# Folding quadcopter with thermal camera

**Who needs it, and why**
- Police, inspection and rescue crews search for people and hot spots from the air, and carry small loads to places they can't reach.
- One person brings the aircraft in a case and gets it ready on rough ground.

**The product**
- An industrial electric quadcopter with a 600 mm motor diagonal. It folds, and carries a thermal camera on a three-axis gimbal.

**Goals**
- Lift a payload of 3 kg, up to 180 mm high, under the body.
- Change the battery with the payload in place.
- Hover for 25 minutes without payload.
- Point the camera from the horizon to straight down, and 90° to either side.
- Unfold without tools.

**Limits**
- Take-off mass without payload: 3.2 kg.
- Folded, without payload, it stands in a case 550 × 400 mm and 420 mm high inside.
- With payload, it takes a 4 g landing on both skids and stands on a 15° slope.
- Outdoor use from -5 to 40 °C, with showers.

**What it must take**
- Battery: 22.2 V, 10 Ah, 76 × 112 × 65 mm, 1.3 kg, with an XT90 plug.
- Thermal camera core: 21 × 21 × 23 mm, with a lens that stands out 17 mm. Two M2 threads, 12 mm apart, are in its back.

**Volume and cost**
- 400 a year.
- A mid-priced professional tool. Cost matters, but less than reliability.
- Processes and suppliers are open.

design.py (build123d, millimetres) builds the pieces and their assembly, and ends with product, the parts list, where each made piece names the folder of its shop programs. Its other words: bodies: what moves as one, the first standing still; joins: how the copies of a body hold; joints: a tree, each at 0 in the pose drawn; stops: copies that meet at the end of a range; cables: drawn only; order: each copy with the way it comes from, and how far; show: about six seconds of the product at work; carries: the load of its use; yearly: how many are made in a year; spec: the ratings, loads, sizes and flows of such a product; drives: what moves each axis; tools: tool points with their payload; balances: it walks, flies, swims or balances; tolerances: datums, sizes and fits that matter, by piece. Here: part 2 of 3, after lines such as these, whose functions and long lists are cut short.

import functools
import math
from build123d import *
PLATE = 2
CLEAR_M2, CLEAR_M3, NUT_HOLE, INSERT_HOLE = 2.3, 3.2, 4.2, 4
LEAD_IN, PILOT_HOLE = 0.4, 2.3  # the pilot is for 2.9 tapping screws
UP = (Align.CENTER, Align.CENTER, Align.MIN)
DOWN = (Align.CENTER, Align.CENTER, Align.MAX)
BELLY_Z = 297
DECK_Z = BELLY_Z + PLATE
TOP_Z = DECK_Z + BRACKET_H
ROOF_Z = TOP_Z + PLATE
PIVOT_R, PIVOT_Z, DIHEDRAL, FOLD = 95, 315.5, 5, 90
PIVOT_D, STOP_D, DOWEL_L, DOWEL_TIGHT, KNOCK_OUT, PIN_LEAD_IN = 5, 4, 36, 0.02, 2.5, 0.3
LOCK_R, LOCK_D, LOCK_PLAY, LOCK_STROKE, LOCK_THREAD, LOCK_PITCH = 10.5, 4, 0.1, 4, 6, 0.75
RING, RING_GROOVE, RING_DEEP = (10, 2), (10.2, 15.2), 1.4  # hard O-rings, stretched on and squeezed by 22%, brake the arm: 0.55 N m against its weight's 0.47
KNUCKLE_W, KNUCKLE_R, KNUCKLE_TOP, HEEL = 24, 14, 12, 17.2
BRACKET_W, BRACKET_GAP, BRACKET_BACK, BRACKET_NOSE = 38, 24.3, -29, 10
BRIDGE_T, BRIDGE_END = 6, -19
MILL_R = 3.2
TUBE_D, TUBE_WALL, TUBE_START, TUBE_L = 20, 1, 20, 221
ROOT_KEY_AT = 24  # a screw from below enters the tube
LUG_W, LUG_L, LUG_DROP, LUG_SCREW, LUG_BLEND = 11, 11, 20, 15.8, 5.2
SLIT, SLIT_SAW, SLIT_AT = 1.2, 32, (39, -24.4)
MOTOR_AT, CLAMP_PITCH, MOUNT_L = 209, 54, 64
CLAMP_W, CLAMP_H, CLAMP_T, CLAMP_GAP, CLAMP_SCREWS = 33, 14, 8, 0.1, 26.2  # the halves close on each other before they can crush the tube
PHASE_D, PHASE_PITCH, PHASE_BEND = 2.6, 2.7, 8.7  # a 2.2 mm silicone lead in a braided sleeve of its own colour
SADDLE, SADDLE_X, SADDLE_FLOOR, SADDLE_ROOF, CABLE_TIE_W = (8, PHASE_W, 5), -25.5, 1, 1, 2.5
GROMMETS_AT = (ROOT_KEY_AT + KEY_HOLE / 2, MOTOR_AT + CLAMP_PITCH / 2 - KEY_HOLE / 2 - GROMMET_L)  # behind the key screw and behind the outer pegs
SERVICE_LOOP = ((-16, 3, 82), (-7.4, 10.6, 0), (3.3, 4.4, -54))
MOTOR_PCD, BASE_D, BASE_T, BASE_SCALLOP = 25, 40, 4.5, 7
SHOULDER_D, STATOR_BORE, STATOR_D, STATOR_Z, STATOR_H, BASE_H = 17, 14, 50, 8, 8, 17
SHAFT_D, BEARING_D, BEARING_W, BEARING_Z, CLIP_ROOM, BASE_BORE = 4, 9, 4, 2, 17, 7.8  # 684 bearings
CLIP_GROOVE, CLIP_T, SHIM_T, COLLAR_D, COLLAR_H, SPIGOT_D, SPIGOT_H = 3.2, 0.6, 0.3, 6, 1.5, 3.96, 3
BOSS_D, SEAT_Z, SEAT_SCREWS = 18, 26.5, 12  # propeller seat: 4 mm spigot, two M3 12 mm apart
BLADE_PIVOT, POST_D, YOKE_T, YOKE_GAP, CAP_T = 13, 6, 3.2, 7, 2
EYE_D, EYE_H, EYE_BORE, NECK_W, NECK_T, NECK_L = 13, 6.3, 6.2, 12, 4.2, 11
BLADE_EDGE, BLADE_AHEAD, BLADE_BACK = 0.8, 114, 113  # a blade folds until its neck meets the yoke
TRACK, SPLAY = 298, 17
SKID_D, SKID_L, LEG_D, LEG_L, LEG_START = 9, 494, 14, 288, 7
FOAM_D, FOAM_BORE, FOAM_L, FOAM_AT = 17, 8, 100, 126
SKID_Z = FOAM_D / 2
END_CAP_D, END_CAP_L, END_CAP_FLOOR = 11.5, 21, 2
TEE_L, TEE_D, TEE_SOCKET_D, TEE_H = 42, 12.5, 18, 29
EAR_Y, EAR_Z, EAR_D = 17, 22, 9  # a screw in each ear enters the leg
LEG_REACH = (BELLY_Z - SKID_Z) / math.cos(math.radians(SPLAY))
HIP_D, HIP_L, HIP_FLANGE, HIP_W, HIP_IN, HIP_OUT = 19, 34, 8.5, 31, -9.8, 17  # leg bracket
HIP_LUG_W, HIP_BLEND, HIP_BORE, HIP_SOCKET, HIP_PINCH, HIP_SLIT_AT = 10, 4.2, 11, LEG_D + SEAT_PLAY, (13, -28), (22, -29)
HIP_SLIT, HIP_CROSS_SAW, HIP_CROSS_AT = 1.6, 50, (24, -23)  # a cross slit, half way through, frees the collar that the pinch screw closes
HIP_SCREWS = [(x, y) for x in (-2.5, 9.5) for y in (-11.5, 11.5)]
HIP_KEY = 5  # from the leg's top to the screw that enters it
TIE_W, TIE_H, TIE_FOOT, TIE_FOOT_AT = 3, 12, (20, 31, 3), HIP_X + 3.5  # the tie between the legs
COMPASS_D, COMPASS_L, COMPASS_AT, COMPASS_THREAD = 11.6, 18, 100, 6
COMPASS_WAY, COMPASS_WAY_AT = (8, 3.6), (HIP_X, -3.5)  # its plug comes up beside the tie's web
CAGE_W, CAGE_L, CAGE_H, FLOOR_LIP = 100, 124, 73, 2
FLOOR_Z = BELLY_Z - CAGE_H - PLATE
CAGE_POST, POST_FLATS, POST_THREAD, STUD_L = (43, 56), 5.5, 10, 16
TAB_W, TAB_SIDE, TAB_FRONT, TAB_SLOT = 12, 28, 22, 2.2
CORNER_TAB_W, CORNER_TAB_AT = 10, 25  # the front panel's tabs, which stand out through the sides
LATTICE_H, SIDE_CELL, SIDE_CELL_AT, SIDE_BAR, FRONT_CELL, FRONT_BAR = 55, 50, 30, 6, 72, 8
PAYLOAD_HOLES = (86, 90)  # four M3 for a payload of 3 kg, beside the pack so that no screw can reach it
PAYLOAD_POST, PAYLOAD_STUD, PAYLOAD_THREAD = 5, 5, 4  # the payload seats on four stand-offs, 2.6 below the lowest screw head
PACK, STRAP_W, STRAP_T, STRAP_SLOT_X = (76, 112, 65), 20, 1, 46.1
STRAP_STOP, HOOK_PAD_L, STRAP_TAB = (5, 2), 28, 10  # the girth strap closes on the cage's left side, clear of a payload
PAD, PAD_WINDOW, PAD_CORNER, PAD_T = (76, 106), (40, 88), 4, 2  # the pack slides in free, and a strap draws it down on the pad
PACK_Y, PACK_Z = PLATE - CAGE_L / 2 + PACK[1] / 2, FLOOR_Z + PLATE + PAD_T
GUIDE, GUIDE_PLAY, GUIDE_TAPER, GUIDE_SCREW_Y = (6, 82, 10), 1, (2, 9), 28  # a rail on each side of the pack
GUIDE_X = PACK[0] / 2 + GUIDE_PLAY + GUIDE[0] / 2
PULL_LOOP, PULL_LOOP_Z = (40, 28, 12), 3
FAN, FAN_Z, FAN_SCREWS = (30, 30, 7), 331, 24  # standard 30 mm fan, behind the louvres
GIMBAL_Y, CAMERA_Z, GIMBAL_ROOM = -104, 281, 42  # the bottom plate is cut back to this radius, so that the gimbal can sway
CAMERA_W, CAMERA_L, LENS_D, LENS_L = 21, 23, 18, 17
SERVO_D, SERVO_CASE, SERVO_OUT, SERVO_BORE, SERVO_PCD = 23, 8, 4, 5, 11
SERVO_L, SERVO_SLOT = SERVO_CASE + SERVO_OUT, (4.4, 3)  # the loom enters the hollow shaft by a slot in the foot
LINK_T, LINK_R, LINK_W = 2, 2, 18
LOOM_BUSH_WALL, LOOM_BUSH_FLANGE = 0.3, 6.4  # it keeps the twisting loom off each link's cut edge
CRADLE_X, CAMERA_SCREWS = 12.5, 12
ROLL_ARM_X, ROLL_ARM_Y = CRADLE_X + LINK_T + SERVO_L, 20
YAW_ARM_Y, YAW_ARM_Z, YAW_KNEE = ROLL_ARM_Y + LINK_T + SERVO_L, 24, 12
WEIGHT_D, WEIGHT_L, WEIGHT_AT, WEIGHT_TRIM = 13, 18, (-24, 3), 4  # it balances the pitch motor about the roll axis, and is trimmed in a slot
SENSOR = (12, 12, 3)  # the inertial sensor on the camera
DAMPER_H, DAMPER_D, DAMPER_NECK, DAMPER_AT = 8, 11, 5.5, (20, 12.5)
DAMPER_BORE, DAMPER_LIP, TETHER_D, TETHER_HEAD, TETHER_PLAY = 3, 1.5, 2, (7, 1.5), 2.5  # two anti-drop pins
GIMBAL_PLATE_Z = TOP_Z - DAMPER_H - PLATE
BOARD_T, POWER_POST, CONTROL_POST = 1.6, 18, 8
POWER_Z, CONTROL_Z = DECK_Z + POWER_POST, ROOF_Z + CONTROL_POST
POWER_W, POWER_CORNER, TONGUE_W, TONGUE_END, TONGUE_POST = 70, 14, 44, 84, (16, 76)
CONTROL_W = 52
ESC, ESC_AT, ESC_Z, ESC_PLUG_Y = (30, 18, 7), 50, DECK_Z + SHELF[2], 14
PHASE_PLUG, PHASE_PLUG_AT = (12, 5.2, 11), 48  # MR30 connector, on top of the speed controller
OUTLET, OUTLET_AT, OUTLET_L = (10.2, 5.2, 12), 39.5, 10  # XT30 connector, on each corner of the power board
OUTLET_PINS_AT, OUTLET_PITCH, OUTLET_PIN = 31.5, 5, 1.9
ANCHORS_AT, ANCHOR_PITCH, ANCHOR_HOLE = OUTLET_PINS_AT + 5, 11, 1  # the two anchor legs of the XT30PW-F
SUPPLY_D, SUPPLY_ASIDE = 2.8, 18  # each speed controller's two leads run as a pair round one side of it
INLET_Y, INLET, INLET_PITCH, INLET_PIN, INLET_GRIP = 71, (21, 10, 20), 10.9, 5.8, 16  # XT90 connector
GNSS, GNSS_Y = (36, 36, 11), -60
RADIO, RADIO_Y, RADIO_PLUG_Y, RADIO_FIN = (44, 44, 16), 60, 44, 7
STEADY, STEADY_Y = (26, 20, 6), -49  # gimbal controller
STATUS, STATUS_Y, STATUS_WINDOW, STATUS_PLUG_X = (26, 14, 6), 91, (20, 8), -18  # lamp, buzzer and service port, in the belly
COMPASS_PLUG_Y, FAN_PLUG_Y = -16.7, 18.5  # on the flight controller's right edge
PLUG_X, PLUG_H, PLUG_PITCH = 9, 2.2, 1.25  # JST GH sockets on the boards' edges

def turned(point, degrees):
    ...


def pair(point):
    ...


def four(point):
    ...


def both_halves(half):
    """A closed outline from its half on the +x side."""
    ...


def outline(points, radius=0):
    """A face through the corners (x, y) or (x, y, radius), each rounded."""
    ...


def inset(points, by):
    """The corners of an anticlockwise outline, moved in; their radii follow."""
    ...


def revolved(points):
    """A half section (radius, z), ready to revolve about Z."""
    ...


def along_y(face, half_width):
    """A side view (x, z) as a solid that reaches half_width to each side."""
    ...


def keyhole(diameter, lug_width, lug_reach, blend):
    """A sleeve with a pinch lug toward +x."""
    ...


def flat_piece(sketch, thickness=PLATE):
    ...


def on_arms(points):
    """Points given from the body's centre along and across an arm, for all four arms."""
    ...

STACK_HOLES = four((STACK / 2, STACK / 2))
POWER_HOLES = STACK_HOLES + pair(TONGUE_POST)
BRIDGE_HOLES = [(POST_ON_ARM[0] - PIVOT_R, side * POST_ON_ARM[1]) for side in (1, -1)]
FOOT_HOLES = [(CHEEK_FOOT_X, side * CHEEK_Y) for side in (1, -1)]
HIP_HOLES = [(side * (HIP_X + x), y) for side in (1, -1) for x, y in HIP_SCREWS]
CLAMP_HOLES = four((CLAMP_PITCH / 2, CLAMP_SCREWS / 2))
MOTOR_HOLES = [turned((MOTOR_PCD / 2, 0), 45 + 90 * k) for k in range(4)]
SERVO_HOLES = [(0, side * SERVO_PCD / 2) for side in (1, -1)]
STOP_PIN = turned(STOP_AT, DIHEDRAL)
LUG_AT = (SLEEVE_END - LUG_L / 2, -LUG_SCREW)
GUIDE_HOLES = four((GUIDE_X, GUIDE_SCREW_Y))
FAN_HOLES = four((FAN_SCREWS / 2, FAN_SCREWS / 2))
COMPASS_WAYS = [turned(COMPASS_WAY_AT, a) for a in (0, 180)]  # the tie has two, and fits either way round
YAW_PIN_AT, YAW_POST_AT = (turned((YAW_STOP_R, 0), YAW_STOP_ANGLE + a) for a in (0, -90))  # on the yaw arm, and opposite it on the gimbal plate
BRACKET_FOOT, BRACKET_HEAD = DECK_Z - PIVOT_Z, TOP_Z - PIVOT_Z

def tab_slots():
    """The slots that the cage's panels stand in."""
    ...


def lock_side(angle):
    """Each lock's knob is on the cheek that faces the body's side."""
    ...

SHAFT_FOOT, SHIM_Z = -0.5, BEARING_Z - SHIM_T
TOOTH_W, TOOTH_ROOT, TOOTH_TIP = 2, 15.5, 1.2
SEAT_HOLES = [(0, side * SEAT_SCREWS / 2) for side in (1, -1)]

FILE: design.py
def make_skid_cap():
    r, bore = END_CAP_D / 2, SKID_D / 2 - 0.2
    with BuildPart() as cap:
        revolve(revolved([(0, END_CAP_FLOOR), (0, 0), (bore, 0), (bore, END_CAP_FLOOR - END_CAP_L + LEAD_IN), (bore + LEAD_IN, END_CAP_FLOOR - END_CAP_L), (r, END_CAP_FLOOR - END_CAP_L), (r - 0.2, END_CAP_FLOOR, 1.2)]), Axis.Z)
    return cap.part


def tee_outside():
    with BuildPart() as tee:
        revolve(revolved([(0, 0), (TEE_D / 2 - 1.5, 0), (TEE_SOCKET_D / 2, LEG_START + 1, 4), (TEE_SOCKET_D / 2, TEE_H), (0, TEE_H)]), Axis.Z)
        Cylinder(TEE_D / 2, TEE_L, rotation=(90, 0, 0))
        with Locations((0, 0, EAR_Z)):
            Cylinder(EAR_D / 2, 2 * EAR_Y, rotation=(90, 0, 0))
    return tee.part


def tee_leg_room():
    """The glued seat for the leg."""
    with BuildPart() as room:
        revolve(revolved([(0, LEG_START), (LEG_D / 2 + 0.03, LEG_START), (LEG_D / 2 + 0.22, TEE_H - LEAD_IN), (LEG_D / 2 + 0.22 + LEAD_IN, TEE_H), (0, TEE_H)]), Axis.Z)
    return room.part


def tee_side_room():
    """Toward +Y: half of the glued seat for the skid, and an ear's hole, with a shoulder for its insert."""
    with BuildPart() as room:
        Cone(SKID_D / 2 + 0.03, SKID_D / 2 + 0.22, TEE_L / 2, align=UP, rotation=(-90, 0, 0))
        with Locations(Plane((0, EAR_Y, EAR_Z), z_dir=(0, 1, 0))):
            Cylinder(INSERT_HOLE / 2, 4.5, align=DOWN)
            Cylinder(CLEAR_M3 / 2, EAR_Y, align=DOWN)
        add(tee_leg_room(), mode=Mode.SUBTRACT)
    return room.part


def make_tee():
    with BuildPart() as tee:
        add(tee_outside())
        add([tee_leg_room(), tee_side_room(), Rot(0, 0, 180) * tee_side_room()], mode=Mode.SUBTRACT)
    return tee.part


HIP_SEAT = LEG_START + LEG_L - LEG_REACH
HIP_TOP = Plane(Rot(0, SPLAY, 0))


def hip_flange():
    return outline([(HIP_IN, -HIP_W / 2), (HIP_OUT, -HIP_W / 2), (HIP_OUT, HIP_W / 2), (HIP_IN, HIP_W / 2)], 3)


def hip_socket():
    return keyhole(HIP_D, HIP_LUG_W, HIP_OUT, HIP_BLEND)


def make_leg_bracket():
    """The leg runs along Z; the slanted top lies under the bottom plate."""
    with BuildPart() as bracket:
        extrude(Pos(0, 0, -HIP_FLANGE) * hip_flange(), 2 * HIP_FLANGE)
        split(bisect_by=HIP_TOP, keep=Keep.BOTTOM)
        extrude(Pos(0, 0, -HIP_L) * hip_socket(), HIP_L - HIP_FLANGE, dir=(0, 0, 1))
        with Locations((0, 0, -HIP_L)):
            Cylinder(HIP_SOCKET / 2, HIP_L + HIP_SEAT, align=UP, mode=Mode.SUBTRACT)
            Cone(HIP_SOCKET / 2 + LEAD_IN, HIP_SOCKET / 2, LEAD_IN, align=UP, mode=Mode.SUBTRACT)
        Hole(HIP_BORE / 2)
        with Locations(*[HIP_TOP.location * Pos(x, y) for x, y in HIP_SCREWS]):
            Hole(1.5, 14)
        with Locations(Plane((HIP_PINCH[0], 0, HIP_PINCH[1]), z_dir=(0, 1, 0))):
            Cylinder(1.5, 2 * HIP_LUG_W, mode=Mode.SUBTRACT)
            Cylinder(CLEAR_M3 / 2, HIP_LUG_W, align=UP, mode=Mode.SUBTRACT)
        with Locations(Plane((0, 0, HIP_SEAT - HIP_KEY), z_dir=(1, 0, 0))):
            Cylinder(1.5, HIP_OUT, align=UP, mode=Mode.SUBTRACT)
        with BuildSketch(Plane.XZ):
            with Locations((HIP_SLIT_AT[0], HIP_SLIT_AT[1] - 15)):
                SlotCenterToCenter(30, SLIT_SAW, rotation=90)
        extrude(amount=HIP_SLIT / 2, both=True, mode=Mode.SUBTRACT)
        with Locations((HIP_CROSS_AT[0], 0, HIP_CROSS_AT[1])):
            Cylinder(HIP_CROSS_SAW / 2, HIP_SLIT, mode=Mode.SUBTRACT)
    return bracket.part


def tie_feet():
    with BuildSketch() as plan:
        with Locations(*pair((TIE_FOOT_AT, 0))):
            RectangleRounded(*TIE_FOOT[:2], 4)
    return plan.sketch


def tie_web():
    with BuildSketch() as plan:
        SlotOverall(2 * TIE_FOOT_AT + TIE_FOOT[0] - 1, TIE_W)
    return plan.sketch


def tie_plan():
    with BuildSketch() as plan:
        add([tie_feet(), tie_web()])
        fillet(plan.vertices().filter_by(lambda v: abs(v.Y) < TIE_W), MILL_R)
    return plan.sketch


def compass_ways():
    with BuildSketch() as slots:
        with Locations(*COMPASS_WAYS):
            SlotOverall(*COMPASS_WAY)
    return slots.sketch


def make_leg_tie():
    """It takes the moments of the two splayed legs off the bottom plate."""
    with BuildPart() as tie:
        extrude(tie_plan(), TIE_FOOT[2], dir=(0, 0, 1))
        extrude(tie_web(), TIE_H)
        with Locations(*HIP_HOLES):
            Hole(CLEAR_M3 / 2)
        extrude(compass_ways(), TIE_FOOT[2], mode=Mode.SUBTRACT)
    return tie.part


# ---------------------------------------------------------------- battery cage
def lattice_panel(width, tab_at, cell, cells_at, bar):
    """A panel with two tabs above and below, and a cross in each cell."""
    with BuildSketch() as windows:
        Rectangle(cell, LATTICE_H)
        for side in (1, -1):
            Rectangle(2 * CAGE_H, bar, rotation=side * math.degrees(math.atan2(LATTICE_H, cell)), mode=Mode.SUBTRACT)
        fillet(windows.vertices(), 1.2)
    with BuildSketch() as panel:
        Rectangle(width, CAGE_H)
        with Locations(*pair((tab_at, 0))):
            Rectangle(TAB_W, CAGE_H + 2 * PLATE)
        with Locations(*[p for side in (1, -1) for p in four((tab_at + side * (TAB_W / 2 + 1.2), CAGE_H / 2))]):
            Circle(1.2, mode=Mode.SUBTRACT)  # relief for the cutter
        with Locations(*[(x, 0) for x in cells_at]):
            add(windows.sketch, mode=Mode.SUBTRACT)
    return panel.sketch


def make_cage_side():
    with BuildSketch() as panel:
        add(lattice_panel(CAGE_L, TAB_SIDE, SIDE_CELL, (SIDE_CELL_AT, -SIDE_CELL_AT), SIDE_BAR))
        with Locations(*[(-CAGE_L / 2, side * CORNER_TAB_AT) for side in (1, -1)]):
            RectangleRounded(2 * TAB_SLOT, CORNER_TAB_W + TAB_SLOT, TAB_SLOT / 2, mode=Mode.SUBTRACT)
    return flat_piece(panel.sketch)


def make_cage_front():
    width = CAGE_W - 2 * PLATE - 1
    with BuildSketch() as panel:
        add(lattice_panel(width, TAB_FRONT, FRONT_CELL, (0,), FRONT_BAR))
        with Locations(*four((CAGE_W / 2 - PLATE, CORNER_TAB_AT))):
            Rectangle(2 * (PLATE + FLOOR_LIP), CORNER_TAB_W)
        fillet(panel.vertices().filter_by(lambda v: abs(abs(v.X) - width / 2) < 0.01 and abs(v.Y) < CAGE_H / 2 - 1), TAB_SLOT / 2)
    return flat_piece(panel.sketch)


PAYLOAD_NUTS = four((PAYLOAD_HOLES[0] / 2, PAYLOAD_HOLES[1] / 2))


def make_cage_floor():
    with BuildSketch() as plan:
        RectangleRounded(CAGE_W + 2 * FLOOR_LIP, CAGE_L + 2 * FLOOR_LIP, 4)
        add(tab_slots(), mode=Mode.SUBTRACT)
        with Locations(*four(CAGE_POST), *GUIDE_HOLES):
            Circle(CLEAR_M3 / 2, mode=Mode.SUBTRACT)
        with Locations(*pair((STRAP_SLOT_X, 0))):
            SlotCenterToCenter(STRAP_W, TAB_SLOT, rotation=90, mode=Mode.SUBTRACT)
        with Locations(*PAYLOAD_NUTS):
            Circle(NUT_HOLE / 2, mode=Mode.SUBTRACT)
        with GridLocations(0, 34, 1, 3):
            RectangleRounded(42, 26, 5, mode=Mode.SUBTRACT)
    return flat_piece(plan.sketch)


def make_cage_post():
    """Hexagon bar, tapped at both ends; a steel stud joins it to the fold bracket."""
    with BuildPart() as post:
        with BuildSketch():
            RegularPolygon(POST_FLATS / 2, 6, major_radius=False)
        extrude(amount=CAGE_H)
        with Locations(Plane.XY.offset(CAGE_H), Plane.YX):
            Hole(1.5, POST_THREAD)
    return post.part


def make_payload_post():
    """Its shoulder is on z = 0."""
    with BuildPart() as post:
        with BuildSketch():
            RegularPolygon(POST_FLATS / 2, 6, major_radius=False)
        extrude(amount=-PAYLOAD_POST)
        Cylinder(1.5, PAYLOAD_STUD, align=UP)
        with Locations((0, 0, -PAYLOAD_POST)):
            Cylinder(1.5, PAYLOAD_THREAD, align=UP, mode=Mode.SUBTRACT)
    return post.part


def guide_plan():
    x, y, (deep, long) = GUIDE[0] / 2, GUIDE[1] / 2, GUIDE_TAPER
    return outline([(x, -y), (x, y), (deep - x, y), (-x, y - long), (-x, long - y), (deep - x, -y)], 1)


def make_pack_guide():
    with BuildPart() as guide:
        extrude(guide_plan(), GUIDE[2])
        with Locations((0, GUIDE_SCREW_Y), (0, -GUIDE_SCREW_Y)):
            Hole(PILOT_HOLE / 2)
    return guide.part


def make_battery_pad():
    with BuildSketch() as plan:
        RectangleRounded(*PAD, PAD_CORNER)
        RectangleRounded(*PAD_WINDOW, PAD_CORNER, mode=Mode.SUBTRACT)
    return flat_piece(plan.sketch, PAD_T)


def make_battery():
    with BuildPart() as pack:
        Box(*PACK, align=UP)
        fillet(pack.edges(), 3)
    return pack.part


def band(corners, width):
    """A closed loop of tape, from its outside."""
    with BuildPart() as tape:
        with BuildSketch():
            add(outline(corners))
            add(outline(inset(corners, STRAP_T)), mode=Mode.SUBTRACT)
        extrude(amount=width)
    return tape.part


def make_pull_loop():
    """It is bonded to the pack's sleeve, and stands out of the cage."""
    x, y = PULL_LOOP[0] / 2, PULL_LOOP[1]
    return band(both_halves([(x, 0, 2), (x, y, 12)]), PULL_LOOP[2])


def make_rear_strap():
    """Hook-and-loop tape round the two rear posts."""
    x, y = CAGE_POST[0] + POST_FLATS / 2 + STRAP_T, POST_FLATS / math.sqrt(3) + STRAP_T
    return band(both_halves([(x, -y, 2.6), (x, y, 2.6)]), STRAP_W)


def make_girth_strap():
    """From a sewn stop under the floor (y = 0) over the pack, round the floor's left lip and up the cage's side, where it is drawn tight."""
    x, top = STRAP_SLOT_X + STRAP_T / 2, PACK_Z + PACK[2] - FLOOR_Z + STRAP_T
    lip, end = -CAGE_W / 2 - FLOOR_LIP, PLATE + HOOK_PAD_L + STRAP_TAB
    outside = [(x, 0, 0), *both_halves([(x, PLATE + GUIDE[2] + 1, 11), (PACK[0] / 2 + STRAP_T / 2, top, 4)]), (-x, 0, 0.5), (lip, 0, 0.1), (lip, end, 0)]
    inside = [(x - STRAP_T, 0, 0), *inset(outside, STRAP_T)[1:-1], (lip - STRAP_T, end, 0)]
    with BuildSketch() as tape:
        add(outline(outside + inside[::-1]))
        with Locations((STRAP_SLOT_X, -STRAP_STOP[1] / 2)):
            SlotOverall(*STRAP_STOP)
    return flat_piece(tape.sketch, STRAP_W)


def make_hook_pad():
    with BuildSketch() as plan:
        RectangleRounded(STRAP_W, HOOK_PAD_L, 2)
    return flat_piece(plan.sketch, FLOOR_LIP)


# ---------------------------------------------------------------- gimbal
def bent_link(path, width, round_ends):
    """Strip along the path (x, z) of its outer face, which turns left at each bend; a round end is centred half a width from the tip."""
    corners = [Vector(*p) for p in path]
    ways = [(b - a).normalized() for a, b in zip(corners, corners[1:])]
    normals = [Vector(-w.Y, w.X) for w in ways]
    inner = [corners[0] + normals[0] * LINK_T, *(c + (a + b) * (LINK_T / (1 + a.dot(b))) for c, a, b in zip(corners[1:], normals, normals[1:])), corners[-1] + normals[-1] * LINK_T]
    bend = lambda k, r: r if 0 < k < len(path) - 1 else 0
    section = [(p.X, p.Y, bend(k, LINK_R + LINK_T)) for k, p in enumerate(corners)] + [(p.X, p.Y, bend(k, LINK_R)) for k, p in enumerate(inner)][::-1]
    with BuildPart() as link:
        add(along_y(outline(section), width / 2))
        for (tip, way), radius in zip(((corners[0], ways[0]), (corners[-1], ways[-1])), round_ends):
            at_tip = link.edges().filter_by(GeomType.LINE).filter_by(lambda e: abs(e.length - LINK_T) < 0.01 and abs((Vector(e.center().X, e.center().Z) - tip).dot(way)) < 0.01 and (Vector(e.center().X, e.center().Z) - tip).length < LINK_T)
            fillet(at_tip, radius)
    return link.part


def servo_face():
    with BuildSketch() as holes:
        Circle(SERVO_BORE / 2)
        with Locations(*SERVO_HOLES):
            Circle(CLEAR_M2 / 2)
    return holes.sketch


# Each link is drawn round the camera's centre, its width along Y.
YAW_PATH = [(YAW_ARM_Y + LINK_T, -LINK_W / 2), (YAW_ARM_Y + LINK_T, YAW_ARM_Z + LINK_T - YAW_KNEE), (YAW_ARM_Y + LINK_T - YAW_KNEE, YAW_ARM_Z + LINK_T), (-LINK_W / 2, YAW_ARM_Z + LINK_T)]
ROLL_PATH = [(ROLL_ARM_X + LINK_T, -LINK_W / 2), (ROLL_ARM_X + LINK_T, ROLL_ARM_Y + LINK_T), (WEIGHT_AT[0] - WEIGHT_D / 2, ROLL_ARM_Y + LINK_T)]
CRADLE_PATH = [(CRADLE_X + LINK_T, -LINK_W / 2), (CRADLE_X + LINK_T, CAMERA_L / 2 + LINK_T), (-LINK_W / 2 + 2, CAMERA_L / 2 + LINK_T)]
CAMERA_HOLES = [(0, side * CAMERA_SCREWS / 2) for side in (1, -1)]
SIDE_FACE = Plane((0, 0, 0), x_dir=(0, 0, 1), z_dir=(1, 0, 0))


def gimbal_link(path, round_ends, last_holes):
    with BuildPart() as link:
        add(bent_link(path, LINK_W, round_ends))
        extrude(SIDE_FACE.offset(path[0][0]) * servo_face(), LINK_T, dir=(-1, 0, 0), mode=Mode.SUBTRACT)
        extrude(Plane.XY.offset(path[-1][1]) * last_holes, LINK_T, dir=(0, 0, -1), mode=Mode.SUBTRACT)
    return link.part


def camera_face():
    with BuildSketch() as holes:
        with Locations(*CAMERA_HOLES):
            Circle(CLEAR_M2 / 2)
    return holes.sketch


def yaw_face():
    with BuildSketch() as holes:
        add(servo_face())
        with Locations(YAW_PIN_AT):
            Circle(CLEAR_M3 / 2)
    return holes.sketch


def roll_face():
    with BuildSketch() as holes:
        add(servo_face())
        with Locations(WEIGHT_AT):
            SlotCenterToCenter(WEIGHT_TRIM, CLEAR_M3)
    return holes.sketch


ARM_ENDS, CRADLE_ENDS = (8.5, 8.5), (8.5, 3)


def make_yaw_arm():
    return gimbal_link(YAW_PATH, ARM_ENDS, yaw_face())


def make_roll_arm():
    return gimbal_link(ROLL_PATH, ARM_ENDS, roll_face())


def make_camera_cradle():
    return gimbal_link(CRADLE_PATH, CRADLE_ENDS, camera_face())


def make_loom_bush():
    """Its flange lies on z = 0."""
    r, bore, flange = SERVO_BORE / 2 + 0.02, SERVO_BORE / 2 - LOOM_BUSH_WALL, LOOM_BUSH_FLANGE / 2
    with BuildPart() as bush:
        revolve(revolved([(bore, -LINK_T), (r, -LINK_T, 0.2), (r, 0), (flange, 0), (flange, LOOM_BUSH_WALL), (bore, LOOM_BUSH_WALL, 0.5)]), Axis.Z)
    return bush.part


def make_balance_weight():
    with BuildPart() as weight:
        Cylinder(WEIGHT_D / 2, WEIGHT_L, align=DOWN)
        chamfer(weight.edges().filter_by(GeomType.CIRCLE), 0.5)
        Hole(1.5, WEIGHT_L / 3)
    return weight.part


def make_gimbal_plate():
    x, y = DAMPER_AT[0] + 5.5, DAMPER_AT[1] + 5.5
    with BuildSketch() as plan:
        RectangleRounded(2 * x, 2 * y, 5.5)
        add(Rot(0, 0, 90) * servo_face(), mode=Mode.SUBTRACT)
        with Locations(*four(DAMPER_AT)):
            Circle(DAMPER_NECK / 2, mode=Mode.SUBTRACT)
        with Locations(YAW_POST_AT):
            Circle(CLEAR_M3 / 2, mode=Mode.SUBTRACT)
    return flat_piece(plan.sketch)


def make_damper():
    neck, flange, r, bore = DAMPER_NECK / 2, 4.2, DAMPER_D / 2, DAMPER_BORE / 2
    top, foot = DAMPER_H + PLATE, -PLATE - DAMPER_LIP
    with BuildPart() as damper:
        revolve(revolved([(bore, foot), (flange - 0.8, foot), (flange, -PLATE), (neck, -PLATE), (neck, 0), (flange, 0), (r + 0.6, DAMPER_H / 2, 5), (flange, DAMPER_H), (neck, DAMPER_H), (neck, top),
                          (flange, top), (flange - 0.8, top + DAMPER_LIP), (bore, top + DAMPER_LIP), (bore, DAMPER_H - 1), (r - 1.2, DAMPER_H / 2, 2), (bore, 1)]), Axis.Z)
    return damper.part


TETHER_L = DAMPER_H + 2 * (PLATE + DAMPER_LIP) + TETHER_PLAY


def make_tether_pin():
    """It sits in the top of a damper, and hangs free through the rest; its head's underside is z = 0."""
    head, collar, r, tip = TETHER_HEAD[0] / 2, DAMPER_BORE / 2 + 0.05, TETHER_D / 2, -TETHER_L - TETHER_HEAD[1]
    with BuildPart() as pin:
        revolve(revolved([(0, tip), (r, tip), (r, -PLATE - DAMPER_LIP - 1), (collar, -PLATE - DAMPER_LIP), (collar, 0), (head, 0), (head, TETHER_HEAD[1], 0.5), (0, TETHER_HEAD[1])]), Axis.Z)
    return pin.part


def make_servo_case():
    """Gimbal motor with a hollow shaft: its foot is on z = 0, the output's face at z = SERVO_L."""
    with BuildPart() as case:
        Cylinder(SERVO_D / 2, SERVO_CASE - 0.3, align=UP)
        chamfer(case.edges().filter_by(GeomType.CIRCLE), 0.5)
        with Locations((0, 0, 4)):
            Cylinder(3.55, SERVO_CASE, align=UP, mode=Mode.SUBTRACT)
        Hole(SERVO_BORE / 2)
        Box(SERVO_D, *SERVO_SLOT, align=(Align.MIN, Align.CENTER, Align.MIN), mode=Mode.SUBTRACT)
        with Locations(*SERVO_HOLES):
            Cylinder(1, 3.5, align=UP, mode=Mode.SUBTRACT)
    return case.part


def make_servo_output():
    with BuildPart() as output:
        with Locations((0, 0, SERVO_CASE)):
            Cylinder(SERVO_D / 2, SERVO_OUT, align=UP)
            chamfer(output.edges().filter_by(GeomType.CIRCLE), 0.5)
            Cylinder(3.5, SERVO_CASE - 4, align=DOWN)
        Hole(SERVO_BORE / 2)
        with Locations(*[(x, y, SERVO_L) for x, y in SERVO_HOLES]):
            Hole(1, 3.5)
    return output.part


def make_camera():
    """Thermal camera core; it looks along -Z, and its socket faces the pitch motor."""
    front = -CAMERA_L / 2
    with BuildPart() as camera:
        Box(CAMERA_W, CAMERA_W, CAMERA_L)
        fillet(camera.edges().filter_by(Axis.Z), 2.5)
        tip, r = front - LENS_L, LENS_D / 2
        revolve(revolved([(0, front), (r - 1.5, front), (r - 1.5, front - 4), (r, front - 5), (r, tip + 0.8), (r - 0.8, tip), (r - 2.6, tip), (r - 2.6, tip + 1.1), (r - 2, tip + 1.1), (r - 2, tip + 2), (0, tip + 2)]), Axis.Z)
        with Locations(*[(x, y, CAMERA_L / 2) for x, y in CAMERA_HOLES]):
            Hole(1, 3.5)
    return camera.part


def make_lens():
    tip, r = -CAMERA_L / 2 - LENS_L, LENS_D / 2 - 2
    with BuildPart() as lens:
        with BuildSketch(Plane.XZ):
            with BuildLine():
                Polyline((0, tip + 0.2), (0, tip + 2), (r, tip + 2), (r, tip + 1.4))
                TangentArc((0, tip + 0.2), (r, tip + 1.4), tangent=(1, 0))
            make_face()
        revolve(axis=Axis.Z)
    return lens.part


# ---------------------------------------------------------------- electrics
def power_outline():
    edge, cut, tongue = POWER_W / 2, POWER_W / 2 - POWER_CORNER, TONGUE_W / 2
    return outline(both_halves([(cut, -edge), (edge, -cut), (edge, cut), (tongue, edge + cut - tongue), (tongue, TONGUE_END)]), 3)


def make_power_board():
    with BuildSketch() as plan:
        add(power_outline())
        with Locations(*POWER_HOLES):
            Circle(CLEAR_M3 / 2, mode=Mode.SUBTRACT)
        with Locations(*pair((INLET_PITCH / 2, INLET_Y))):
            Circle(INLET_PIN / 2, mode=Mode.SUBTRACT)
        with Locations(*on_arms([(OUTLET_PINS_AT, side * OUTLET_PITCH / 2) for side in (1, -1)])):
            Circle(OUTLET_PIN / 2, mode=Mode.SUBTRACT)
        with Locations(*on_arms([(ANCHORS_AT, side * ANCHOR_PITCH / 2) for side in (1, -1)])):
            Circle(ANCHOR_HOLE / 2, mode=Mode.SUBTRACT)
    return flat_piece(plan.sketch, BOARD_T)


def control_outline():
    return outline([turned((CONTROL_W / 2, CONTROL_W / 2), 90 * k) for k in range(4)], 3)


def make_flight_controller():
    with BuildSketch() as plan:
        add(control_outline())
        with Locations(*STACK_HOLES):
            Circle(CLEAR_M3 / 2, mode=Mode.SUBTRACT)
    return flat_piece(plan.sketch, BOARD_T)


def module(size, fins=0):
    """A cased unit; fins stand along Y."""
    with BuildPart() as unit:
        with BuildSketch():
            RectangleRounded(size[0], size[1], 2)
        extrude(amount=size[2])
        if fins:
            with Locations((0, 0, size[2])):
                with GridLocations(size[0] / (fins + 1), 0, fins, 1):
                    Box(size[0] / (fins + 1) / 2, size[1], RADIO_FIN, align=DOWN, mode=Mode.SUBTRACT)
    return unit.part


def make_gnss():
    with BuildPart() as unit:
        add(module((GNSS[0], GNSS[1], GNSS[2] - 4)))
        Box(25, 25, GNSS[2], align=UP)  # patch antenna
    return unit.part


def keyed_corners(size, less):
    """A connector's section; two corners are cut off, so that it goes in one way only."""
    x, y, cut = size[0] / 2, size[1] / 2, size[1] / 4
    return inset([(x, -y, 0), (x, y, 0), (cut - x, y, 0), (-x, y - cut, 0), (-x, cut - y, 0), (cut - x, -y, 0)], less)


def keyed(size, less=0):
    return outline(keyed_corners(size, less))


def connector_socket(size, pins=()):
    """Its back is on z = 0, its mouth looks down."""
    with BuildPart() as socket:
        extrude(keyed(size), -size[2])
        extrude(Pos(0, 0, -size[2]) * keyed(size, 0.9), size[2] / 2, mode=Mode.SUBTRACT)
        for at in pins:
            with Locations(at):
                Cylinder(INLET_PIN / 2 - 0.1, BOARD_T + 1.5, align=UP)
    return socket.part


def connector_plug(size, grip):
    """Its shoulder is on z = 0."""
    with BuildPart() as plug:
        extrude(keyed(size), -grip)
        extrude(keyed(size, 0.88), size[2] / 2 - 0.5)
    return plug.part


OUTWARD = Plane.YZ.location  # a connector's Z is laid along X, its width along Y
INWARD = Rot(0, 0, 180) * OUTWARD

def make_outlet():
    """It lies on the board, toward +Y; its two pins and the anchor legs under its ears are soldered in."""
    with BuildPart() as outlet:
        add(connector_plug(OUTLET, OUTLET_L))
        with Locations((0, 0, ANCHORS_AT - OUTLET_AT)):
            Box(ANCHOR_PITCH + ANCHOR_HOLE, OUTLET[1] / 2, 2, align=(Align.CENTER, Align.MIN, Align.CENTER))
        for at, pitch, hole in ((OUTLET_PINS_AT, OUTLET_PITCH, OUTLET_PIN), (ANCHORS_AT, ANCHOR_PITCH, ANCHOR_HOLE)):
            with Locations(*[Plane((x, 0, at - OUTLET_AT), z_dir=(0, 1, 0)) for x, _ in pair((pitch / 2, 0))]):
                Cylinder(hole / 2 - 0.1, OUTLET[1] / 2 + BOARD_T + 1, align=UP)
    return outlet.part


PHASE_MOUTH = Pos(PHASE_PLUG_AT - ESC_AT, 0, ESC[2] + PHASE_PLUG[1] / 2) * INWARD


def make_speed_controller():
    with BuildPart() as unit:
        add(module(ESC))
        add(PHASE_MOUTH * Pos(0, 0, PHASE_PLUG[2]) * connector_socket(PHASE_PLUG))
    return unit.part


def make_fan():
    with BuildPart() as fan:
        with BuildSketch():
            RectangleRounded(*FAN[:2], 3)
            Circle(FAN[0] / 2 - 0.8, mode=Mode.SUBTRACT)
            with PolarLocations(FAN[0] / 4, 4, 45):
                Rectangle(FAN[0] / 2, 1)
            Circle(7.5)
            with Locations(*FAN_HOLES):
                Circle(PILOT_HOLE / 2, mode=Mode.SUBTRACT)
        extrude(amount=-FAN[2])
    return fan.part


def make_status_unit():
    """Its face, with the lamp and a USB-C socket, looks down through the bottom plate."""
    with BuildPart() as unit:
        add(module(STATUS))
        with BuildSketch():
            RectangleRounded(STATUS_WINDOW[0] - 0.4, STATUS_WINDOW[1] - 0.4, 2)
        extrude(amount=-PLATE)
        with BuildSketch(Plane.XY.offset(-PLATE)):
            with Locations((-4, 0)):
                SlotOverall(8.4, 2.6)
        extrude(amount=6.2, mode=Mode.SUBTRACT)
        with Locations((6, 0, -PLATE)):
            Sphere(2.5)
    return unit.part


def make_antenna():
    """Stub antenna on an SMA bulkhead jack; the panel's outer face is z = 0."""
    with BuildPart() as antenna:
        revolve(revolved([(0, -42), (3.5, -42, 2.5), (4.5, -10), (4.5, 0), (3.15, 0), (3.15, PLATE + 5), (0, PLATE + 5)]), Axis.Z)
    return antenna.part


def panel_nut(d, across_flats):
    with BuildPart() as nut:
        with BuildSketch():
            RegularPolygon(across_flats / 2, 6, major_radius=False)
            Circle(d / 2, mode=Mode.SUBTRACT)
        extrude(amount=2)
    return nut.part


def make_switch():
    with BuildPart() as switch:
        revolve(revolved([(0, -14), (4.75, -14), (4.75, -PLATE), (3.5, -PLATE), (3.5, 3), (2, 3), (2, 8), (0, 8)]), Axis.Z)
        with Locations(*[(x, 0, -14) for x in (-2.2, 2.2)]):
            Box(1.6, 0.6, 5.1, align=DOWN)
    return switch.part


def make_board_post():
    with BuildPart() as post:
        with BuildSketch():
            RegularPolygon(2.75, 6, major_radius=False)
            Circle(1.5, mode=Mode.SUBTRACT)
        extrude(amount=POWER_POST)
    return post.part


def make_soft_post():
    with BuildPart() as post:
        revolve(revolved([(0, -5), (1.5, -5), (1.5, 0), (3.5, 0), (3.5, CONTROL_POST), (1.5, CONTROL_POST), (1.5, CONTROL_POST - 5.5), (0, CONTROL_POST - 5.5)]), Axis.Z)
    return post.part


# ---------------------------------------------------------------- standard parts
def screw(d, length, head, high, key, domed):
    shank = [(0, -length), (0.38 * d, -length), (d / 2, 0.12 * d - length), (d / 2, 0), (head / 2, 0)]
    crown = [(head / 2, 0.15 * high), (0.44 * head, 0.47 * high), (0.33 * head, 0.8 * high), (0.22 * head, high)] if domed else [(head / 2, 0.9 * high), (head / 2 - 0.1 * high, high)]
    with BuildPart() as piece:
        revolve(revolved(shank + crown + [(0, high)]), Axis.Z)
        with BuildSketch(Plane.XY.offset(high)):
            RegularPolygon(key / 2, 6, major_radius=False)
        extrude(amount=-0.55 * high, mode=Mode.SUBTRACT)
    return piece.part


def button_screw(length):
    return screw(3, length, 5.7, 1.65, 2, True)


def pan_screw(d, length, head, high, tip):
    """tip: the radius and length of its point."""
    with BuildPart() as piece:
        revolve(revolved([(0, -length), (tip[0], -length), (d / 2, tip[1] - length), (d / 2, 0), (head / 2, 0), (head / 2, 0.45 * high), (0.3 * head, high), (0, high)]), Axis.Z)
        with Locations((0, 0, high)):
            Box(d, d / 4, 0.6 * high, align=DOWN, mode=Mode.SUBTRACT)
            Box(d / 4, d, 0.6 * high, align=DOWN, mode=Mode.SUBTRACT)
    return piece.part


def make_stud():
    with BuildPart() as stud:
        Cylinder(1.5, STUD_L, align=DOWN)
        chamfer(stud.edges().sort_by(Axis.Z)[0], 0.35)
        with BuildSketch():
            RegularPolygon(0.75, 6, major_radius=False)
        extrude(amount=-2, mode=Mode.SUBTRACT)
    return stud.part


def make_press_nut():
    """Broaching nut for laminate; its knurl of 4.7 is drawn at the root."""
    shank = NUT_HOLE / 2 + 0.02
    with BuildPart() as nut:
        revolve(revolved([(1.5, -1.5), (shank, -1.5), (shank, 0), (2.8, 0), (2.8, 1.5), (1.5, 1.5)]), Axis.Z)
    return nut.part


def dowel(d):
    with BuildPart() as pin:
        Cylinder(d / 2, DOWEL_L, align=UP)
        chamfer(pin.edges().filter_by(GeomType.CIRCLE), d / 10)
    return pin.part


def make_insert():
    with BuildPart() as insert:
        Cylinder(INSERT_HOLE / 2, 4, align=DOWN)
        Hole(1.5)
    return insert.part


def make_clip():
    with BuildPart() as clip:
        with BuildSketch():
            Circle(3.5)
            Circle(CLIP_GROOVE / 2, mode=Mode.SUBTRACT)
            Rectangle(4, 2.7, align=(Align.MIN, Align.CENTER), mode=Mode.SUBTRACT)
        extrude(amount=CLIP_T)
    return clip.part


# ---------------------------------------------------------------- where each copy stands
places, bodies, joins, joints, stops, drives, cables = {}, {"frame": []}, [], [], [], [], []
FLIP = Rot(180, 0, 0)
TO_X, TO_Y = Rot(0, 90, 0), Rot(-90, 0, 0)  # a piece's Z is laid along X, along Y
ABOVE, BELOW = (0, 0, 1), (0, 0, -1)
RIGHT, LEFT, AFT, AHEAD = (1, 0, 0), (-1, 0, 0), (0, 1, 0), (0, -1, 0)
POWER_PLUG_Z, CONTROL_PLUG_Z = POWER_Z + BOARD_T + PLUG_H, CONTROL_Z + BOARD_T + PLUG_H


def copy(name, place, body="frame"):
    places.setdefault(name, []).append(place)
    bodies.setdefault(body, []).append(f"{name}-{len(places[name])}")
    return bodies[body][-1]


def copies(name, frame, spots, z, body="frame", turn=Rot(0, 0, 0)):
    return [copy(name, frame * Pos(x, y, z) * turn, body) for x, y in spots]


def point(frame, *at):
    return [round(v, 4) for v in (frame * Pos(*at)).position]


def way(frame, *direction):
    return [round(v, 6) for v in ((frame * Pos(*direction)).position - frame.position).normalized()]


def put(names, direction=None, travel=30):
    names = [names] if isinstance(names, str) else list(names)
    return {"put": names, "from": list(direction), "travel": travel} if direction else {"put": names}


def join(how, first, *others):
    joins.extend([other, first, how] for other in others)


def cable(d, colour, *stations):
    """stations: (body, frame, point, direction)."""
    cables.append({"d": d, "finish": f"{colour} plastic", "through": [[body, point(frame, *at), way(frame, *to)] for body, frame, at, to in stations]})


def twin(d, apart, *stations, colours=("red", "black")):
    """Two leads, to either side of the stations."""
    for colour, side in zip(colours, (1, -1)):
        cable(d, colour, *[(body, frame, Vector(at) + Vector(apart) * side, to) for body, frame, at, to in stations])


HOME = Pos(0, 0, 0)
bottom_plate = copy("Bottom plate", Pos(0, 0, BELLY_Z))
top_plate = copy("Top plate", Pos(0, 0, TOP_Z))
power_board = copy("Power board", Pos(0, 0, POWER_Z))


def build_motor(n, foot, arm, rotor):
    """The motor on its foot; returns its two active parts and its steps."""
    up, down = way(foot, *ABOVE), way(foot, *BELOW)
    base, core, winding = (copy(name, foot, arm) for name in ("Motor base", "Stator core", "Stator winding"))
    bell, ring, magnets, shaft = (copy(name, foot, rotor) for name in ("Motor bell", "Flux ring", "Magnet ring", "Motor shaft"))
    lower, upper = ([copy("Bearing outer ring", foot * Pos(0, 0, z), arm), copy("Bearing inner ring", foot * Pos(0, 0, z), rotor)] for z in (BEARING_Z, BASE_H - BEARING_W))
    shim, clip = copy("Shaft shim", foot * Pos(0, 0, SHIM_Z), rotor), copy("Shaft clip", foot * Pos(0, 0, SHIM_Z - CLIP_T), rotor)
    spring = copy("Preload spring", foot * Pos(0, 0, BASE_H), rotor)
    join("press", base, lower[0], upper[0])  # a light press with retaining compound
    join("glue", base, core)
    join("press", shaft, bell)
    join("glue", ring, bell, magnets)
    join("snap", shaft, clip)  # the inner rings slide on the oiled journal, held between spring and shim, so the rotor comes off with the clip
    aside = [BASE_D / 3 * v for v in way(foot, *LEFT)]
    steps = [put(base), put(lower, down), put(upper, up), put([core, winding], up), put(spring, up),
             {"group": f"rotor {n}", "steps": [put(bell), put(shaft, up, 40), put(ring, down), put(magnets, down)]},
             put(f"@rotor {n}", up, 40), put(shim, down), {"put": [clip], "path": [aside, [10 * v for v in down]]}]
    return core, magnets, steps


def build_propeller(n, seat, rotor, blade_name):
    """A folding propeller on the bell's seat; returns the steps that build it and the two that fit it."""
    up = way(seat, *ABOVE)
    yoke = copy("Prop yoke", seat, rotor)
    cap = copy("Prop cap", seat * Pos(0, 0, YOKE_T + YOKE_GAP), rotor)
    blades, washers = [], []
    span = [-BLADE_BACK, BLADE_AHEAD] if blade_name == "Blade CCW" else [-BLADE_AHEAD, BLADE_BACK]
    for side, turn in (("a", 0), ("b", 180)):
        eye = seat * Rot(0, 0, turn) * Pos(BLADE_PIVOT, 0, YOKE_T)
        name = f"blade {n}{side}"
        blades.append(copy(blade_name, eye * Pos(0, 0, EYE_H / 2), name))
        washers.append(copy("Wave washer", eye * Pos(0, 0, EYE_H), rotor))
        joints.append({"name": name, "type": "hinge", "on": rotor, "moves": name, "at": point(eye, 0, 0, 0), "axis": up, "range": span, "holds_by": [washers[-1], blades[-1]]})
        stops.extend({"joint": name, "at": end, "between": [blades[-1], yoke]} for end in span)
    top = YOKE_T + YOKE_GAP + CAP_T
    pivots = copies("Screw M3x8", seat, pair((BLADE_PIVOT, 0)), top, rotor)
    screws = copies("Screw M3x20", seat, SEAT_HOLES, top, rotor)
    return [{"group": f"propeller {n}", "steps": [put(yoke), put(blades, up), put(washers, up), put(cap, up), put(pivots, up)]}, put(f"@propeller {n}", up), put(screws, up)]


def build_controller(angle, bracket):
    """A speed controller on its bracket's shelf, with its plugs and leads; returns its steps and that of its supply plug."""
    spoke = Rot(0, 0, angle)
    seat, z = spoke * Pos(ESC_AT, 0, ESC_Z), POWER_Z + BOARD_T + OUTLET[1] / 2
    controller, phase_plug = copy("Speed controller", seat), copy("Phase plug", seat * PHASE_MOUTH)
    mouth = spoke * Pos(OUTLET_AT, 0, z) * FLIP * OUTWARD
    outlet, supply_plug = copy("Power outlet", mouth), copy("Supply plug", mouth * Pos(0, 0, OUTLET[2]))
    join("glue", bracket, controller)  # thermally conductive tape
    join("solder", power_board, outlet)
    join("press", controller, phase_plug)  # held by its sprung contacts
    join("press", outlet, supply_plug)  # held by its sprung contacts
    back, low = OUTLET_AT + OUTLET[2], ESC_Z + ESC[2] / 2
    fall = Vector(0, SUPPLY_ASIDE, low - z)
    for colour, s in (("black", 1), ("red", -1)):  # the two lie side by side, so that their fields cancel
        half = s * (SUPPLY_D + 0.3) / 2
        apart = Vector(0, -fall.Z, fall.Y).normalized() * half
        cable(SUPPLY_D, colour, ("frame", spoke, (back, s * OUTLET_PITCH / 2, z), RIGHT), ("frame", spoke, Vector(back + fall.length / 2, 0, z) + fall / 2 + apart, fall),
              ("frame", spoke, Vector(back, 0, z) + fall + apart, LEFT), ("frame", spoke, (OUTLET_AT, ESC[1] / 2, low + half), (-1, -2, 0)))
    sx, sy = (math.copysign(1, v) for v in turned((1, 0), angle))
    twin(1, (0, sy * PLUG_PITCH / 2, 0), ("frame", HOME, (sx * POWER_W / 2, sy * ESC_PLUG_Y, POWER_PLUG_Z), (sx, 0, 0)), ("frame", HOME, (sx * 40, sy * 15.5, POWER_Z - 1.5), (0, sy / 4, -1)),
         ("frame", HOME, (sx * 32.5, sy * 21.5, ESC_Z + ESC[2]), (-sx, sy * 0.8, -1)), colours=("white", "black"))
    plug_in = lambda plug: {"put": [plug], "path": [[6 * v for v in way(spoke, *RIGHT)], [0, 0, 30]]}
    return [put(controller, ABOVE), plug_in(phase_plug)], plug_in(supply_plug)


def build_arm(n, angle):
    """One arm with its fold joint, motor and speed controller; returns the steps of the arm, of its supply plug and of its propeller."""
    arm, rotor, lock = f"arm {n}", f"rotor {n}", f"lock {n}"
    spoke = Rot(0, 0, angle)
    pivot = spoke * Pos(PIVOT_R, 0, PIVOT_Z)
    axis = pivot * Rot(0, -DIHEDRAL, 0)
    mount = axis * Pos(MOTOR_AT, 0, 0)
    foot = mount * Pos(0, 0, CLAMP_H + PLATE)
    up, down, out, across = way(axis, *ABOVE), way(axis, *BELOW), way(axis, 1, 0, 0), way(axis, 0, 1, 0)

    bracket = copy("Fold bracket", pivot)
    pins = [copy(name, pivot * Pos(x, -DOWEL_L / 2, z) * TO_Y) for name, (x, z) in (("Pivot pin", (0, 0)), ("Stop pin", STOP_PIN))]
    join("press", bracket, *pins)
    side = lock_side(angle)
    plunger = pivot * Pos(0, side * BRACKET_GAP / 2, -LOCK_R) * Rot(-side * 90, 0, 0)
    lock_parts = [copy("Lock body", plunger), copy("Lock pin", plunger, lock)]
    root = copy("Arm root", axis, arm)
    pinch = copy("Pinch screw", axis * Pos(LUG_AT[0], LUG_W / 2, LUG_AT[1]) * TO_Y, arm)
    key = copy("Screw M3x6", axis * Pos(ROOT_KEY_AT, 0, -KNUCKLE_R) * FLIP, arm)
    arm_tube = copy("Arm tube", axis * Pos(TUBE_START, 0, 0) * TO_X, arm)
    bush = copy("Cable bush", axis * Pos(TUBE_START, 0, 0) * TO_X, arm)
    join("clamp", arm_tube, root)
    rings = [copy("Friction ring", axis * Pos(0, s * (KNUCKLE_W / 2 - RING_DEEP + BRACKET_GAP / 2) / 2, 0) * TO_Y, arm) for s in (1, -1)]
    joints.append({"name": lock, "type": "slide", "on": "frame", "moves": lock, "at": point(plunger, 0, 0, 0), "axis": way(plunger, *ABOVE), "range": [0, LOCK_STROKE], "holds_by": "hand"})  # pulled by hand; the spring inside the plunger drives it back
    joints.append({"name": f"fold {n}", "type": "hinge", "on": "frame", "moves": arm, "at": point(pivot, 0, 0, 0), "axis": across, "range": [0, FOLD], "after": {lock: LOCK_STROKE}, "holds_by": [lock_parts[1], root]})
    stops.extend({"joint": f"fold {n}", "at": end, "between": [root, pins[1]]} for end in (0, FOLD))

    upper, lower = (copies("Tube clamp", mount, pair((CLAMP_PITCH / 2, 0)), 0, arm, turn) for turn in (HOME, FLIP))
    join("clamp", arm_tube, *upper, *lower)
    motor_plate = copy("Motor plate", mount * Pos(0, 0, CLAMP_H), arm)
    mount_plate = copy("Mount plate", mount * Pos(0, 0, -CLAMP_H - PLATE), arm)
    nuts = copies("Press nut M3", foot, CLAMP_HOLES, 0, arm)
    join("press", motor_plate, *nuts)
    clamp_screws = copies("Screw M3x35", mount, CLAMP_HOLES, -CLAMP_H - PLATE, arm, FLIP)
    motor_screws = copies("Screw M3x6", mount, MOTOR_HOLES, CLAMP_H, arm, FLIP)
    core, magnets, motor_steps = build_motor(n, foot, arm, rotor)
    joints.append({"name": rotor, "type": "hinge", "on": arm, "moves": rotor, "at": point(foot, 0, 0, BASE_H), "axis": up})
    drives.append({"joint": rotor, "by": [core, magnets], "rated": 0.4, "peak": 0.7, "speed": 45600, "brake": False})
    propeller = build_propeller(n, foot * Pos(0, 0, SEAT_Z) * Rot(0, 0, 90), rotor, "Blade CCW" if n % 2 else "Blade CW")

    controller_steps, supply_step = build_controller(angle, bracket)
    bridge = pivot * Pos(SADDLE_X, 0, BRACKET_FOOT + BRIDGE_T)
    saddle, saddle_screw = copy("Tie saddle", bridge), copy("Screw M3x6", bridge * Pos(0, 0, SADDLE_FLOOR))
    tie = copy("Cable tie", bridge * Pos(-CABLE_TIE_W / 2, 0, SADDLE[2]) * OUTWARD)
    grommets = [copy("Lead grommet", axis * Pos(x, 0, 0) * TO_X, arm) for x in GROMMETS_AT]
    join("tie", saddle, tie)
    join("press", arm_tube, *grommets)
    end, lie = CLAMP_PITCH / 2, SADDLE[2] + PHASE_D / 2
    for colour, y in (("red", -PHASE_PITCH), ("blue", 0), ("black", PHASE_PITCH)):  # the motor's own leads run uncut to its plug in the body
        cable(PHASE_D, colour, ("frame", spoke, (PHASE_PLUG_AT + PHASE_PLUG[2], y, ESC_Z + ESC[2] + PHASE_PLUG[1] / 2), RIGHT),
              *[("frame", bridge, (x, y, lie), RIGHT) for x in (-SADDLE[0] / 2, CABLE_TIE_W / 2)],
              *[("frame", pivot * Pos(x, y, z) * Rot(0, -slope, 0), (0, 0, 0), RIGHT) for x, z, slope in SERVICE_LOOP],
              (arm, axis, (GROMMETS_AT[0], y, 0), RIGHT), (arm, mount, (end, y, 0), RIGHT), (arm, mount, (end + PHASE_BEND, y, PHASE_BEND), ABOVE),
              (arm, mount, (end, y, 2 * PHASE_BEND), LEFT), (arm, foot, (TOOTH_ROOT + 2, y, STATOR_Z - 2.2), (-1, 0, 1.2)))

    steps = [{"group": arm, "steps": [
        put(root), put(bush, out, 45), {"group": f"tube {n}", "steps": [put(arm_tube), put(grommets[0], [-v for v in out]), put(grommets[1], out)]},
        put(f"@tube {n}", out, 40), put(key, down), put(pinch, across), put(rings[0], across), put(rings[1], [-v for v in across]),
        put(upper, up), put(lower, down),
        {"group": f"mount {n}", "steps": [put(motor_plate), put(nuts, up), {"group": f"motor {n}", "steps": motor_steps}, put(f"@motor {n}", up), put(motor_screws, down)]},
        put(f"@mount {n}", up), put(mount_plate, down), put(clamp_screws, down, 45),
        {"group": f"hinge {n}", "steps": [put(bracket), put(pins[1], across, 45), put(saddle, ABOVE), put(saddle_screw, ABOVE)]},
        put(f"@hinge {n}", [-v for v in out], 45), put(pins[0], across, 45), put(lock_parts, way(plunger, *ABOVE))]},
        put(f"@{arm}", ABOVE, 40)]
    free = [(x, y) for x, y in BRIDGE_HOLES if y * side > 0]  # a cage post's stud takes the other hole
    steps.append(put(copies("Screw M3x8", spoke * Pos(PIVOT_R, 0, 0), free + FOOT_HOLES, BELLY_Z, turn=FLIP), BELOW))
    return [*steps, *controller_steps, {"put": [tie], "in_place": "tied"}], supply_step, propeller


def build_compass(foot):
    """The compass in its leg, with its lead to the flight controller; returns its steps."""
    seat = foot * Pos(0, (LEG_D - COMPASS_D) / 2 - TUBE_WALL, LEG_START + COMPASS_AT)
    compass, holder = copy("Compass", seat), copy("Compass screw", seat * Pos(0, COMPASS_D / 2 + TUBE_WALL, 0) * TO_Y)
    socket = Pos(CONTROL_W / 2, COMPASS_PLUG_Y, CONTROL_PLUG_Z - 0.5)
    cable(2, "black", ("frame", seat, (0, 0, COMPASS_L / 2), ABOVE), *[("frame", foot, (0, COMPASS_WAY_AT[1], LEG_REACH + z), ABOVE) for z in (-HIP_L, TIE_H)],
          ("frame", HOME, (48, -12, ROOF_Z), (-0.5, -0.4, 1)), *[("frame", socket, (x, 0, 0), LEFT) for x in (7, 0)])
    return [put(compass, way(foot, *ABOVE), LEG_L - COMPASS_AT + COMPASS_L), put(holder, way(foot, *AFT))]


def build_leg(n, turn):
    foot = Rot(0, 0, turn) * Pos(TRACK / 2, 0, SKID_Z) * Rot(0, -SPLAY, 0)
    hip = foot * Pos(0, 0, LEG_REACH)
    up, down, out = way(foot, *ABOVE), way(foot, *BELOW), way(foot, 1, 0, 0)
    bracket, tee = copy("Leg bracket", hip), copy("Tee", foot)
    leg = copy("Leg tube", foot * Pos(0, 0, LEG_START))
    skid = copy("Skid tube", foot * Pos(0, -SKID_L / 2, 0) * TO_Y)
    pinch = copy("Pinch screw", hip * Pos(HIP_PINCH[0], HIP_LUG_W / 2, HIP_PINCH[1]) * TO_Y)
    key = copy("Screw M3x12", hip * Pos(HIP_OUT, 0, HIP_SEAT - HIP_KEY) * TO_X)
    ears = [foot * Rot(0, 0, a) * Pos(0, EAR_Y, EAR_Z) * TO_Y for a in (0, 180)]
    inserts, screws = ([copy(name, ear) for ear in ears] for name in ("Insert", "Screw M3x12"))
    join("clamp", leg, bracket)
    join("glue", tee, skid, leg)
    join("press", tee, *inserts)  # knurled, and melted in
    in_ears = lambda names: [put(name, way(ear, *ABOVE)) for name, ear in zip(names, ears)]
    steps = [put(tee), *in_ears(inserts), put(skid, AFT, SKID_L)]
    for half in (foot * TO_Y, foot * Rot(90, 0, 0)):
        sleeve, cap = copy("Foam sleeve", half * Pos(0, 0, FOAM_AT)), copy("Skid cap", half * Pos(0, 0, SKID_L / 2))
        join("press", skid, sleeve, cap)  # stretched on
        steps += [put(sleeve, way(half, *ABOVE), 130), put(cap, way(half, *ABOVE))]
    steps += [put(leg, up), *in_ears(screws), *(build_compass(foot) if n == 1 else [])]
    holes = HIP_HOLES[4 * n - 4:4 * n]
    early = [put(bracket, BELOW), put(copies("Screw M3x10", HOME, holes, DECK_Z + TIE_FOOT[2]), ABOVE)]
    return early, [{"group": f"leg {n}", "steps": steps}, put(f"@leg {n}", down, 40), put(key, out), put(pinch, way(foot, 0, 1, 0))]


def build_cage():
    middle, floor_top = BELLY_Z - CAGE_H / 2, FLOOR_Z + PLATE
    studs = copies("Stud", HOME, four(CAGE_POST), BELLY_Z - STUD_L / 2, turn=FLIP)
    posts = copies("Cage post", HOME, four(CAGE_POST), floor_top, turn=Rot(0, 0, 30))
    sides = [copy("Cage side", Pos(x, 0, middle) * Plane.YZ.location) for x in (CAGE_W / 2 - PLATE, -CAGE_W / 2)]
    front = copy("Cage front", Pos(0, PLATE - CAGE_L / 2, middle) * Plane.XZ.location)
    floor = copy("Cage floor", Pos(0, 0, FLOOR_Z))
    nuts = copies("Press nut M3", HOME, PAYLOAD_NUTS, floor_top)
    pad = copy("Battery pad", Pos(0, 0, floor_top))
    guides = [copy("Pack guide", Rot(0, 0, turn) * Pos(GUIDE_X, 0, floor_top)) for turn in (0, 180)]
    guide_screws = copies("Tapping screw", HOME, GUIDE_HOLES, FLOOR_Z, turn=FLIP)
    join("press", floor, *nuts)
    join("glue", floor, pad)
    screws = copies("Screw M3x8", HOME, four(CAGE_POST), FLOOR_Z, turn=FLIP)
    payload_posts = copies("Payload post", HOME, PAYLOAD_NUTS, FLOOR_Z)
    hooks = copy("Hook pad", Pos(-CAGE_W / 2, 0, floor_top + HOOK_PAD_L / 2) * INWARD)
    join("glue", sides[1], hooks)
    steps = [put(studs, BELOW), put(posts, BELOW), {"group": "panels", "steps": [put(front), put(sides, AFT), put(hooks, LEFT)]}, put("@panels", BELOW, 80),
             {"group": "floor", "steps": [put(floor), put(nuts, ABOVE), put(pad, ABOVE), put(guides, ABOVE), put(guide_screws, BELOW)]}, put("@floor", BELOW), put(screws, BELOW),
             put(payload_posts, BELOW)]
    rear, z = PACK_Y + PACK[1] / 2, PACK_Z + 22
    battery = [copy("Battery", Pos(0, PACK_Y, PACK_Z)), copy("Pull loop", Pos(0, rear, PACK_Z + PULL_LOOP_Z))]
    straps = [copy("Girth strap", Pos(0, STRAP_W / 2, FLOOR_Z) * Plane.XZ.location), copy("Rear strap", Pos(0, CAGE_POST[1], middle - 2))]
    plug = copy("Battery plug", Pos(0, INLET_Y, POWER_Z - INLET[2]))
    join("glue", *battery)
    join("tie", straps[0], floor, battery[0])  # hook and loop
    join("tie", straps[1], *posts[:2])  # hook and loop
    twin(5.5, (INLET_PITCH / 2, 0, 0), ("frame", HOME, (0, rear, z), AFT), ("frame", HOME, (0, INLET_Y, z + INLET_Y - rear), ABOVE), ("frame", HOME, (0, INLET_Y, POWER_Z - INLET[2] - INLET_GRIP), ABOVE))
    return steps, plug, [put(battery, AFT, 130), {"put": straps, "in_place": "tied"}, put(plug, BELOW, 14)]


def wire_the_gimbal(eye):
    """Five sleeves of fine cores leave the controller in a slack loop, and twist in the hollow shafts; one ends at each motor, at the camera and at its sensor."""
    apart, bend, lie, case = 1.05, 3.2, SERVO_SLOT[1] / 2, SERVO_D / 2
    under, back, face, side = YAW_ARM_Z - lie, YAW_ARM_Y - lie, ROLL_ARM_Y - lie, ROLL_ARM_X - lie
    start, deck, plate = STEADY_Y - STEADY[1] / 4 - GIMBAL_Y, DECK_Z + STEADY[2] - CAMERA_Z, GIMBAL_PLATE_Z - CAMERA_Z
    sag, over = plate - SERVO_CASE / 2, plate + PLATE + DAMPER_H / 2
    for k, unit in enumerate(("camera", "sensor", "pitch", "roll", "yaw")):
        in_yaw, in_roll, in_pitch = ((k - middle) * apart for middle in (1.5, 1, 0.5))
        route = {"frame": [((in_yaw, start, deck), ABOVE), ((in_yaw, start + deck - sag, sag), AHEAD)]}
        if unit == "yaw":
            route["frame"] += [((in_yaw, case - 0.4, sag), AHEAD)]
        else:
            route["frame"] += [((in_yaw, 34, sag), AHEAD), ((in_yaw, 19, over), AHEAD), ((in_yaw, 5, over), AHEAD), ((in_yaw, 0, over - 5), BELOW)]
            route["yaw"] = [((in_yaw, 0, under + bend), BELOW), ((in_yaw, bend, under), AFT), ((in_yaw, back - 16, under), AFT)]
        if unit == "roll":
            route["yaw"] += [((4, back - 3.5, case - 0.8), BELOW)]
        elif unit != "yaw":
            route["yaw"] += [((in_roll, back, under - 16), BELOW), ((in_roll, back, bend), BELOW), ((in_roll, back - bend, 0), AHEAD)]
            route["roll"] = [((0, face + bend, in_roll), AHEAD), ((bend, face, in_roll), RIGHT), ((side - 9, face, in_roll), RIGHT)]
        if unit == "pitch":
            route["roll"] += [((side - 3.5, case, in_roll), AHEAD)]
        elif unit in ("camera", "sensor"):
            route["roll"] += [((side, face - 9, in_pitch), AHEAD), ((side, bend, in_pitch), AHEAD), ((side - bend, 0, in_pitch), LEFT)]
            gap, top = (CAMERA_W / 2 + CRADLE_X) / 2, (CAMERA_W + SENSOR[2]) / 2
            route["pitch"] = [((gap + bend, 0, in_pitch), LEFT)]
            route["pitch"] += [((CAMERA_W / 2, 0, in_pitch), LEFT)] if unit == "camera" else [
                ((gap, -2.3, in_pitch + 2.3), (0, -1, 1)), ((gap, -4.8, top - bend), ABOVE), ((gap - bend, -4.8, top), LEFT), ((SENSOR[0] / 2, -4.8, top), LEFT)]
        cable(1, "black", *[(body, eye, at, to) for body, stations in route.items() for at, to in stations])
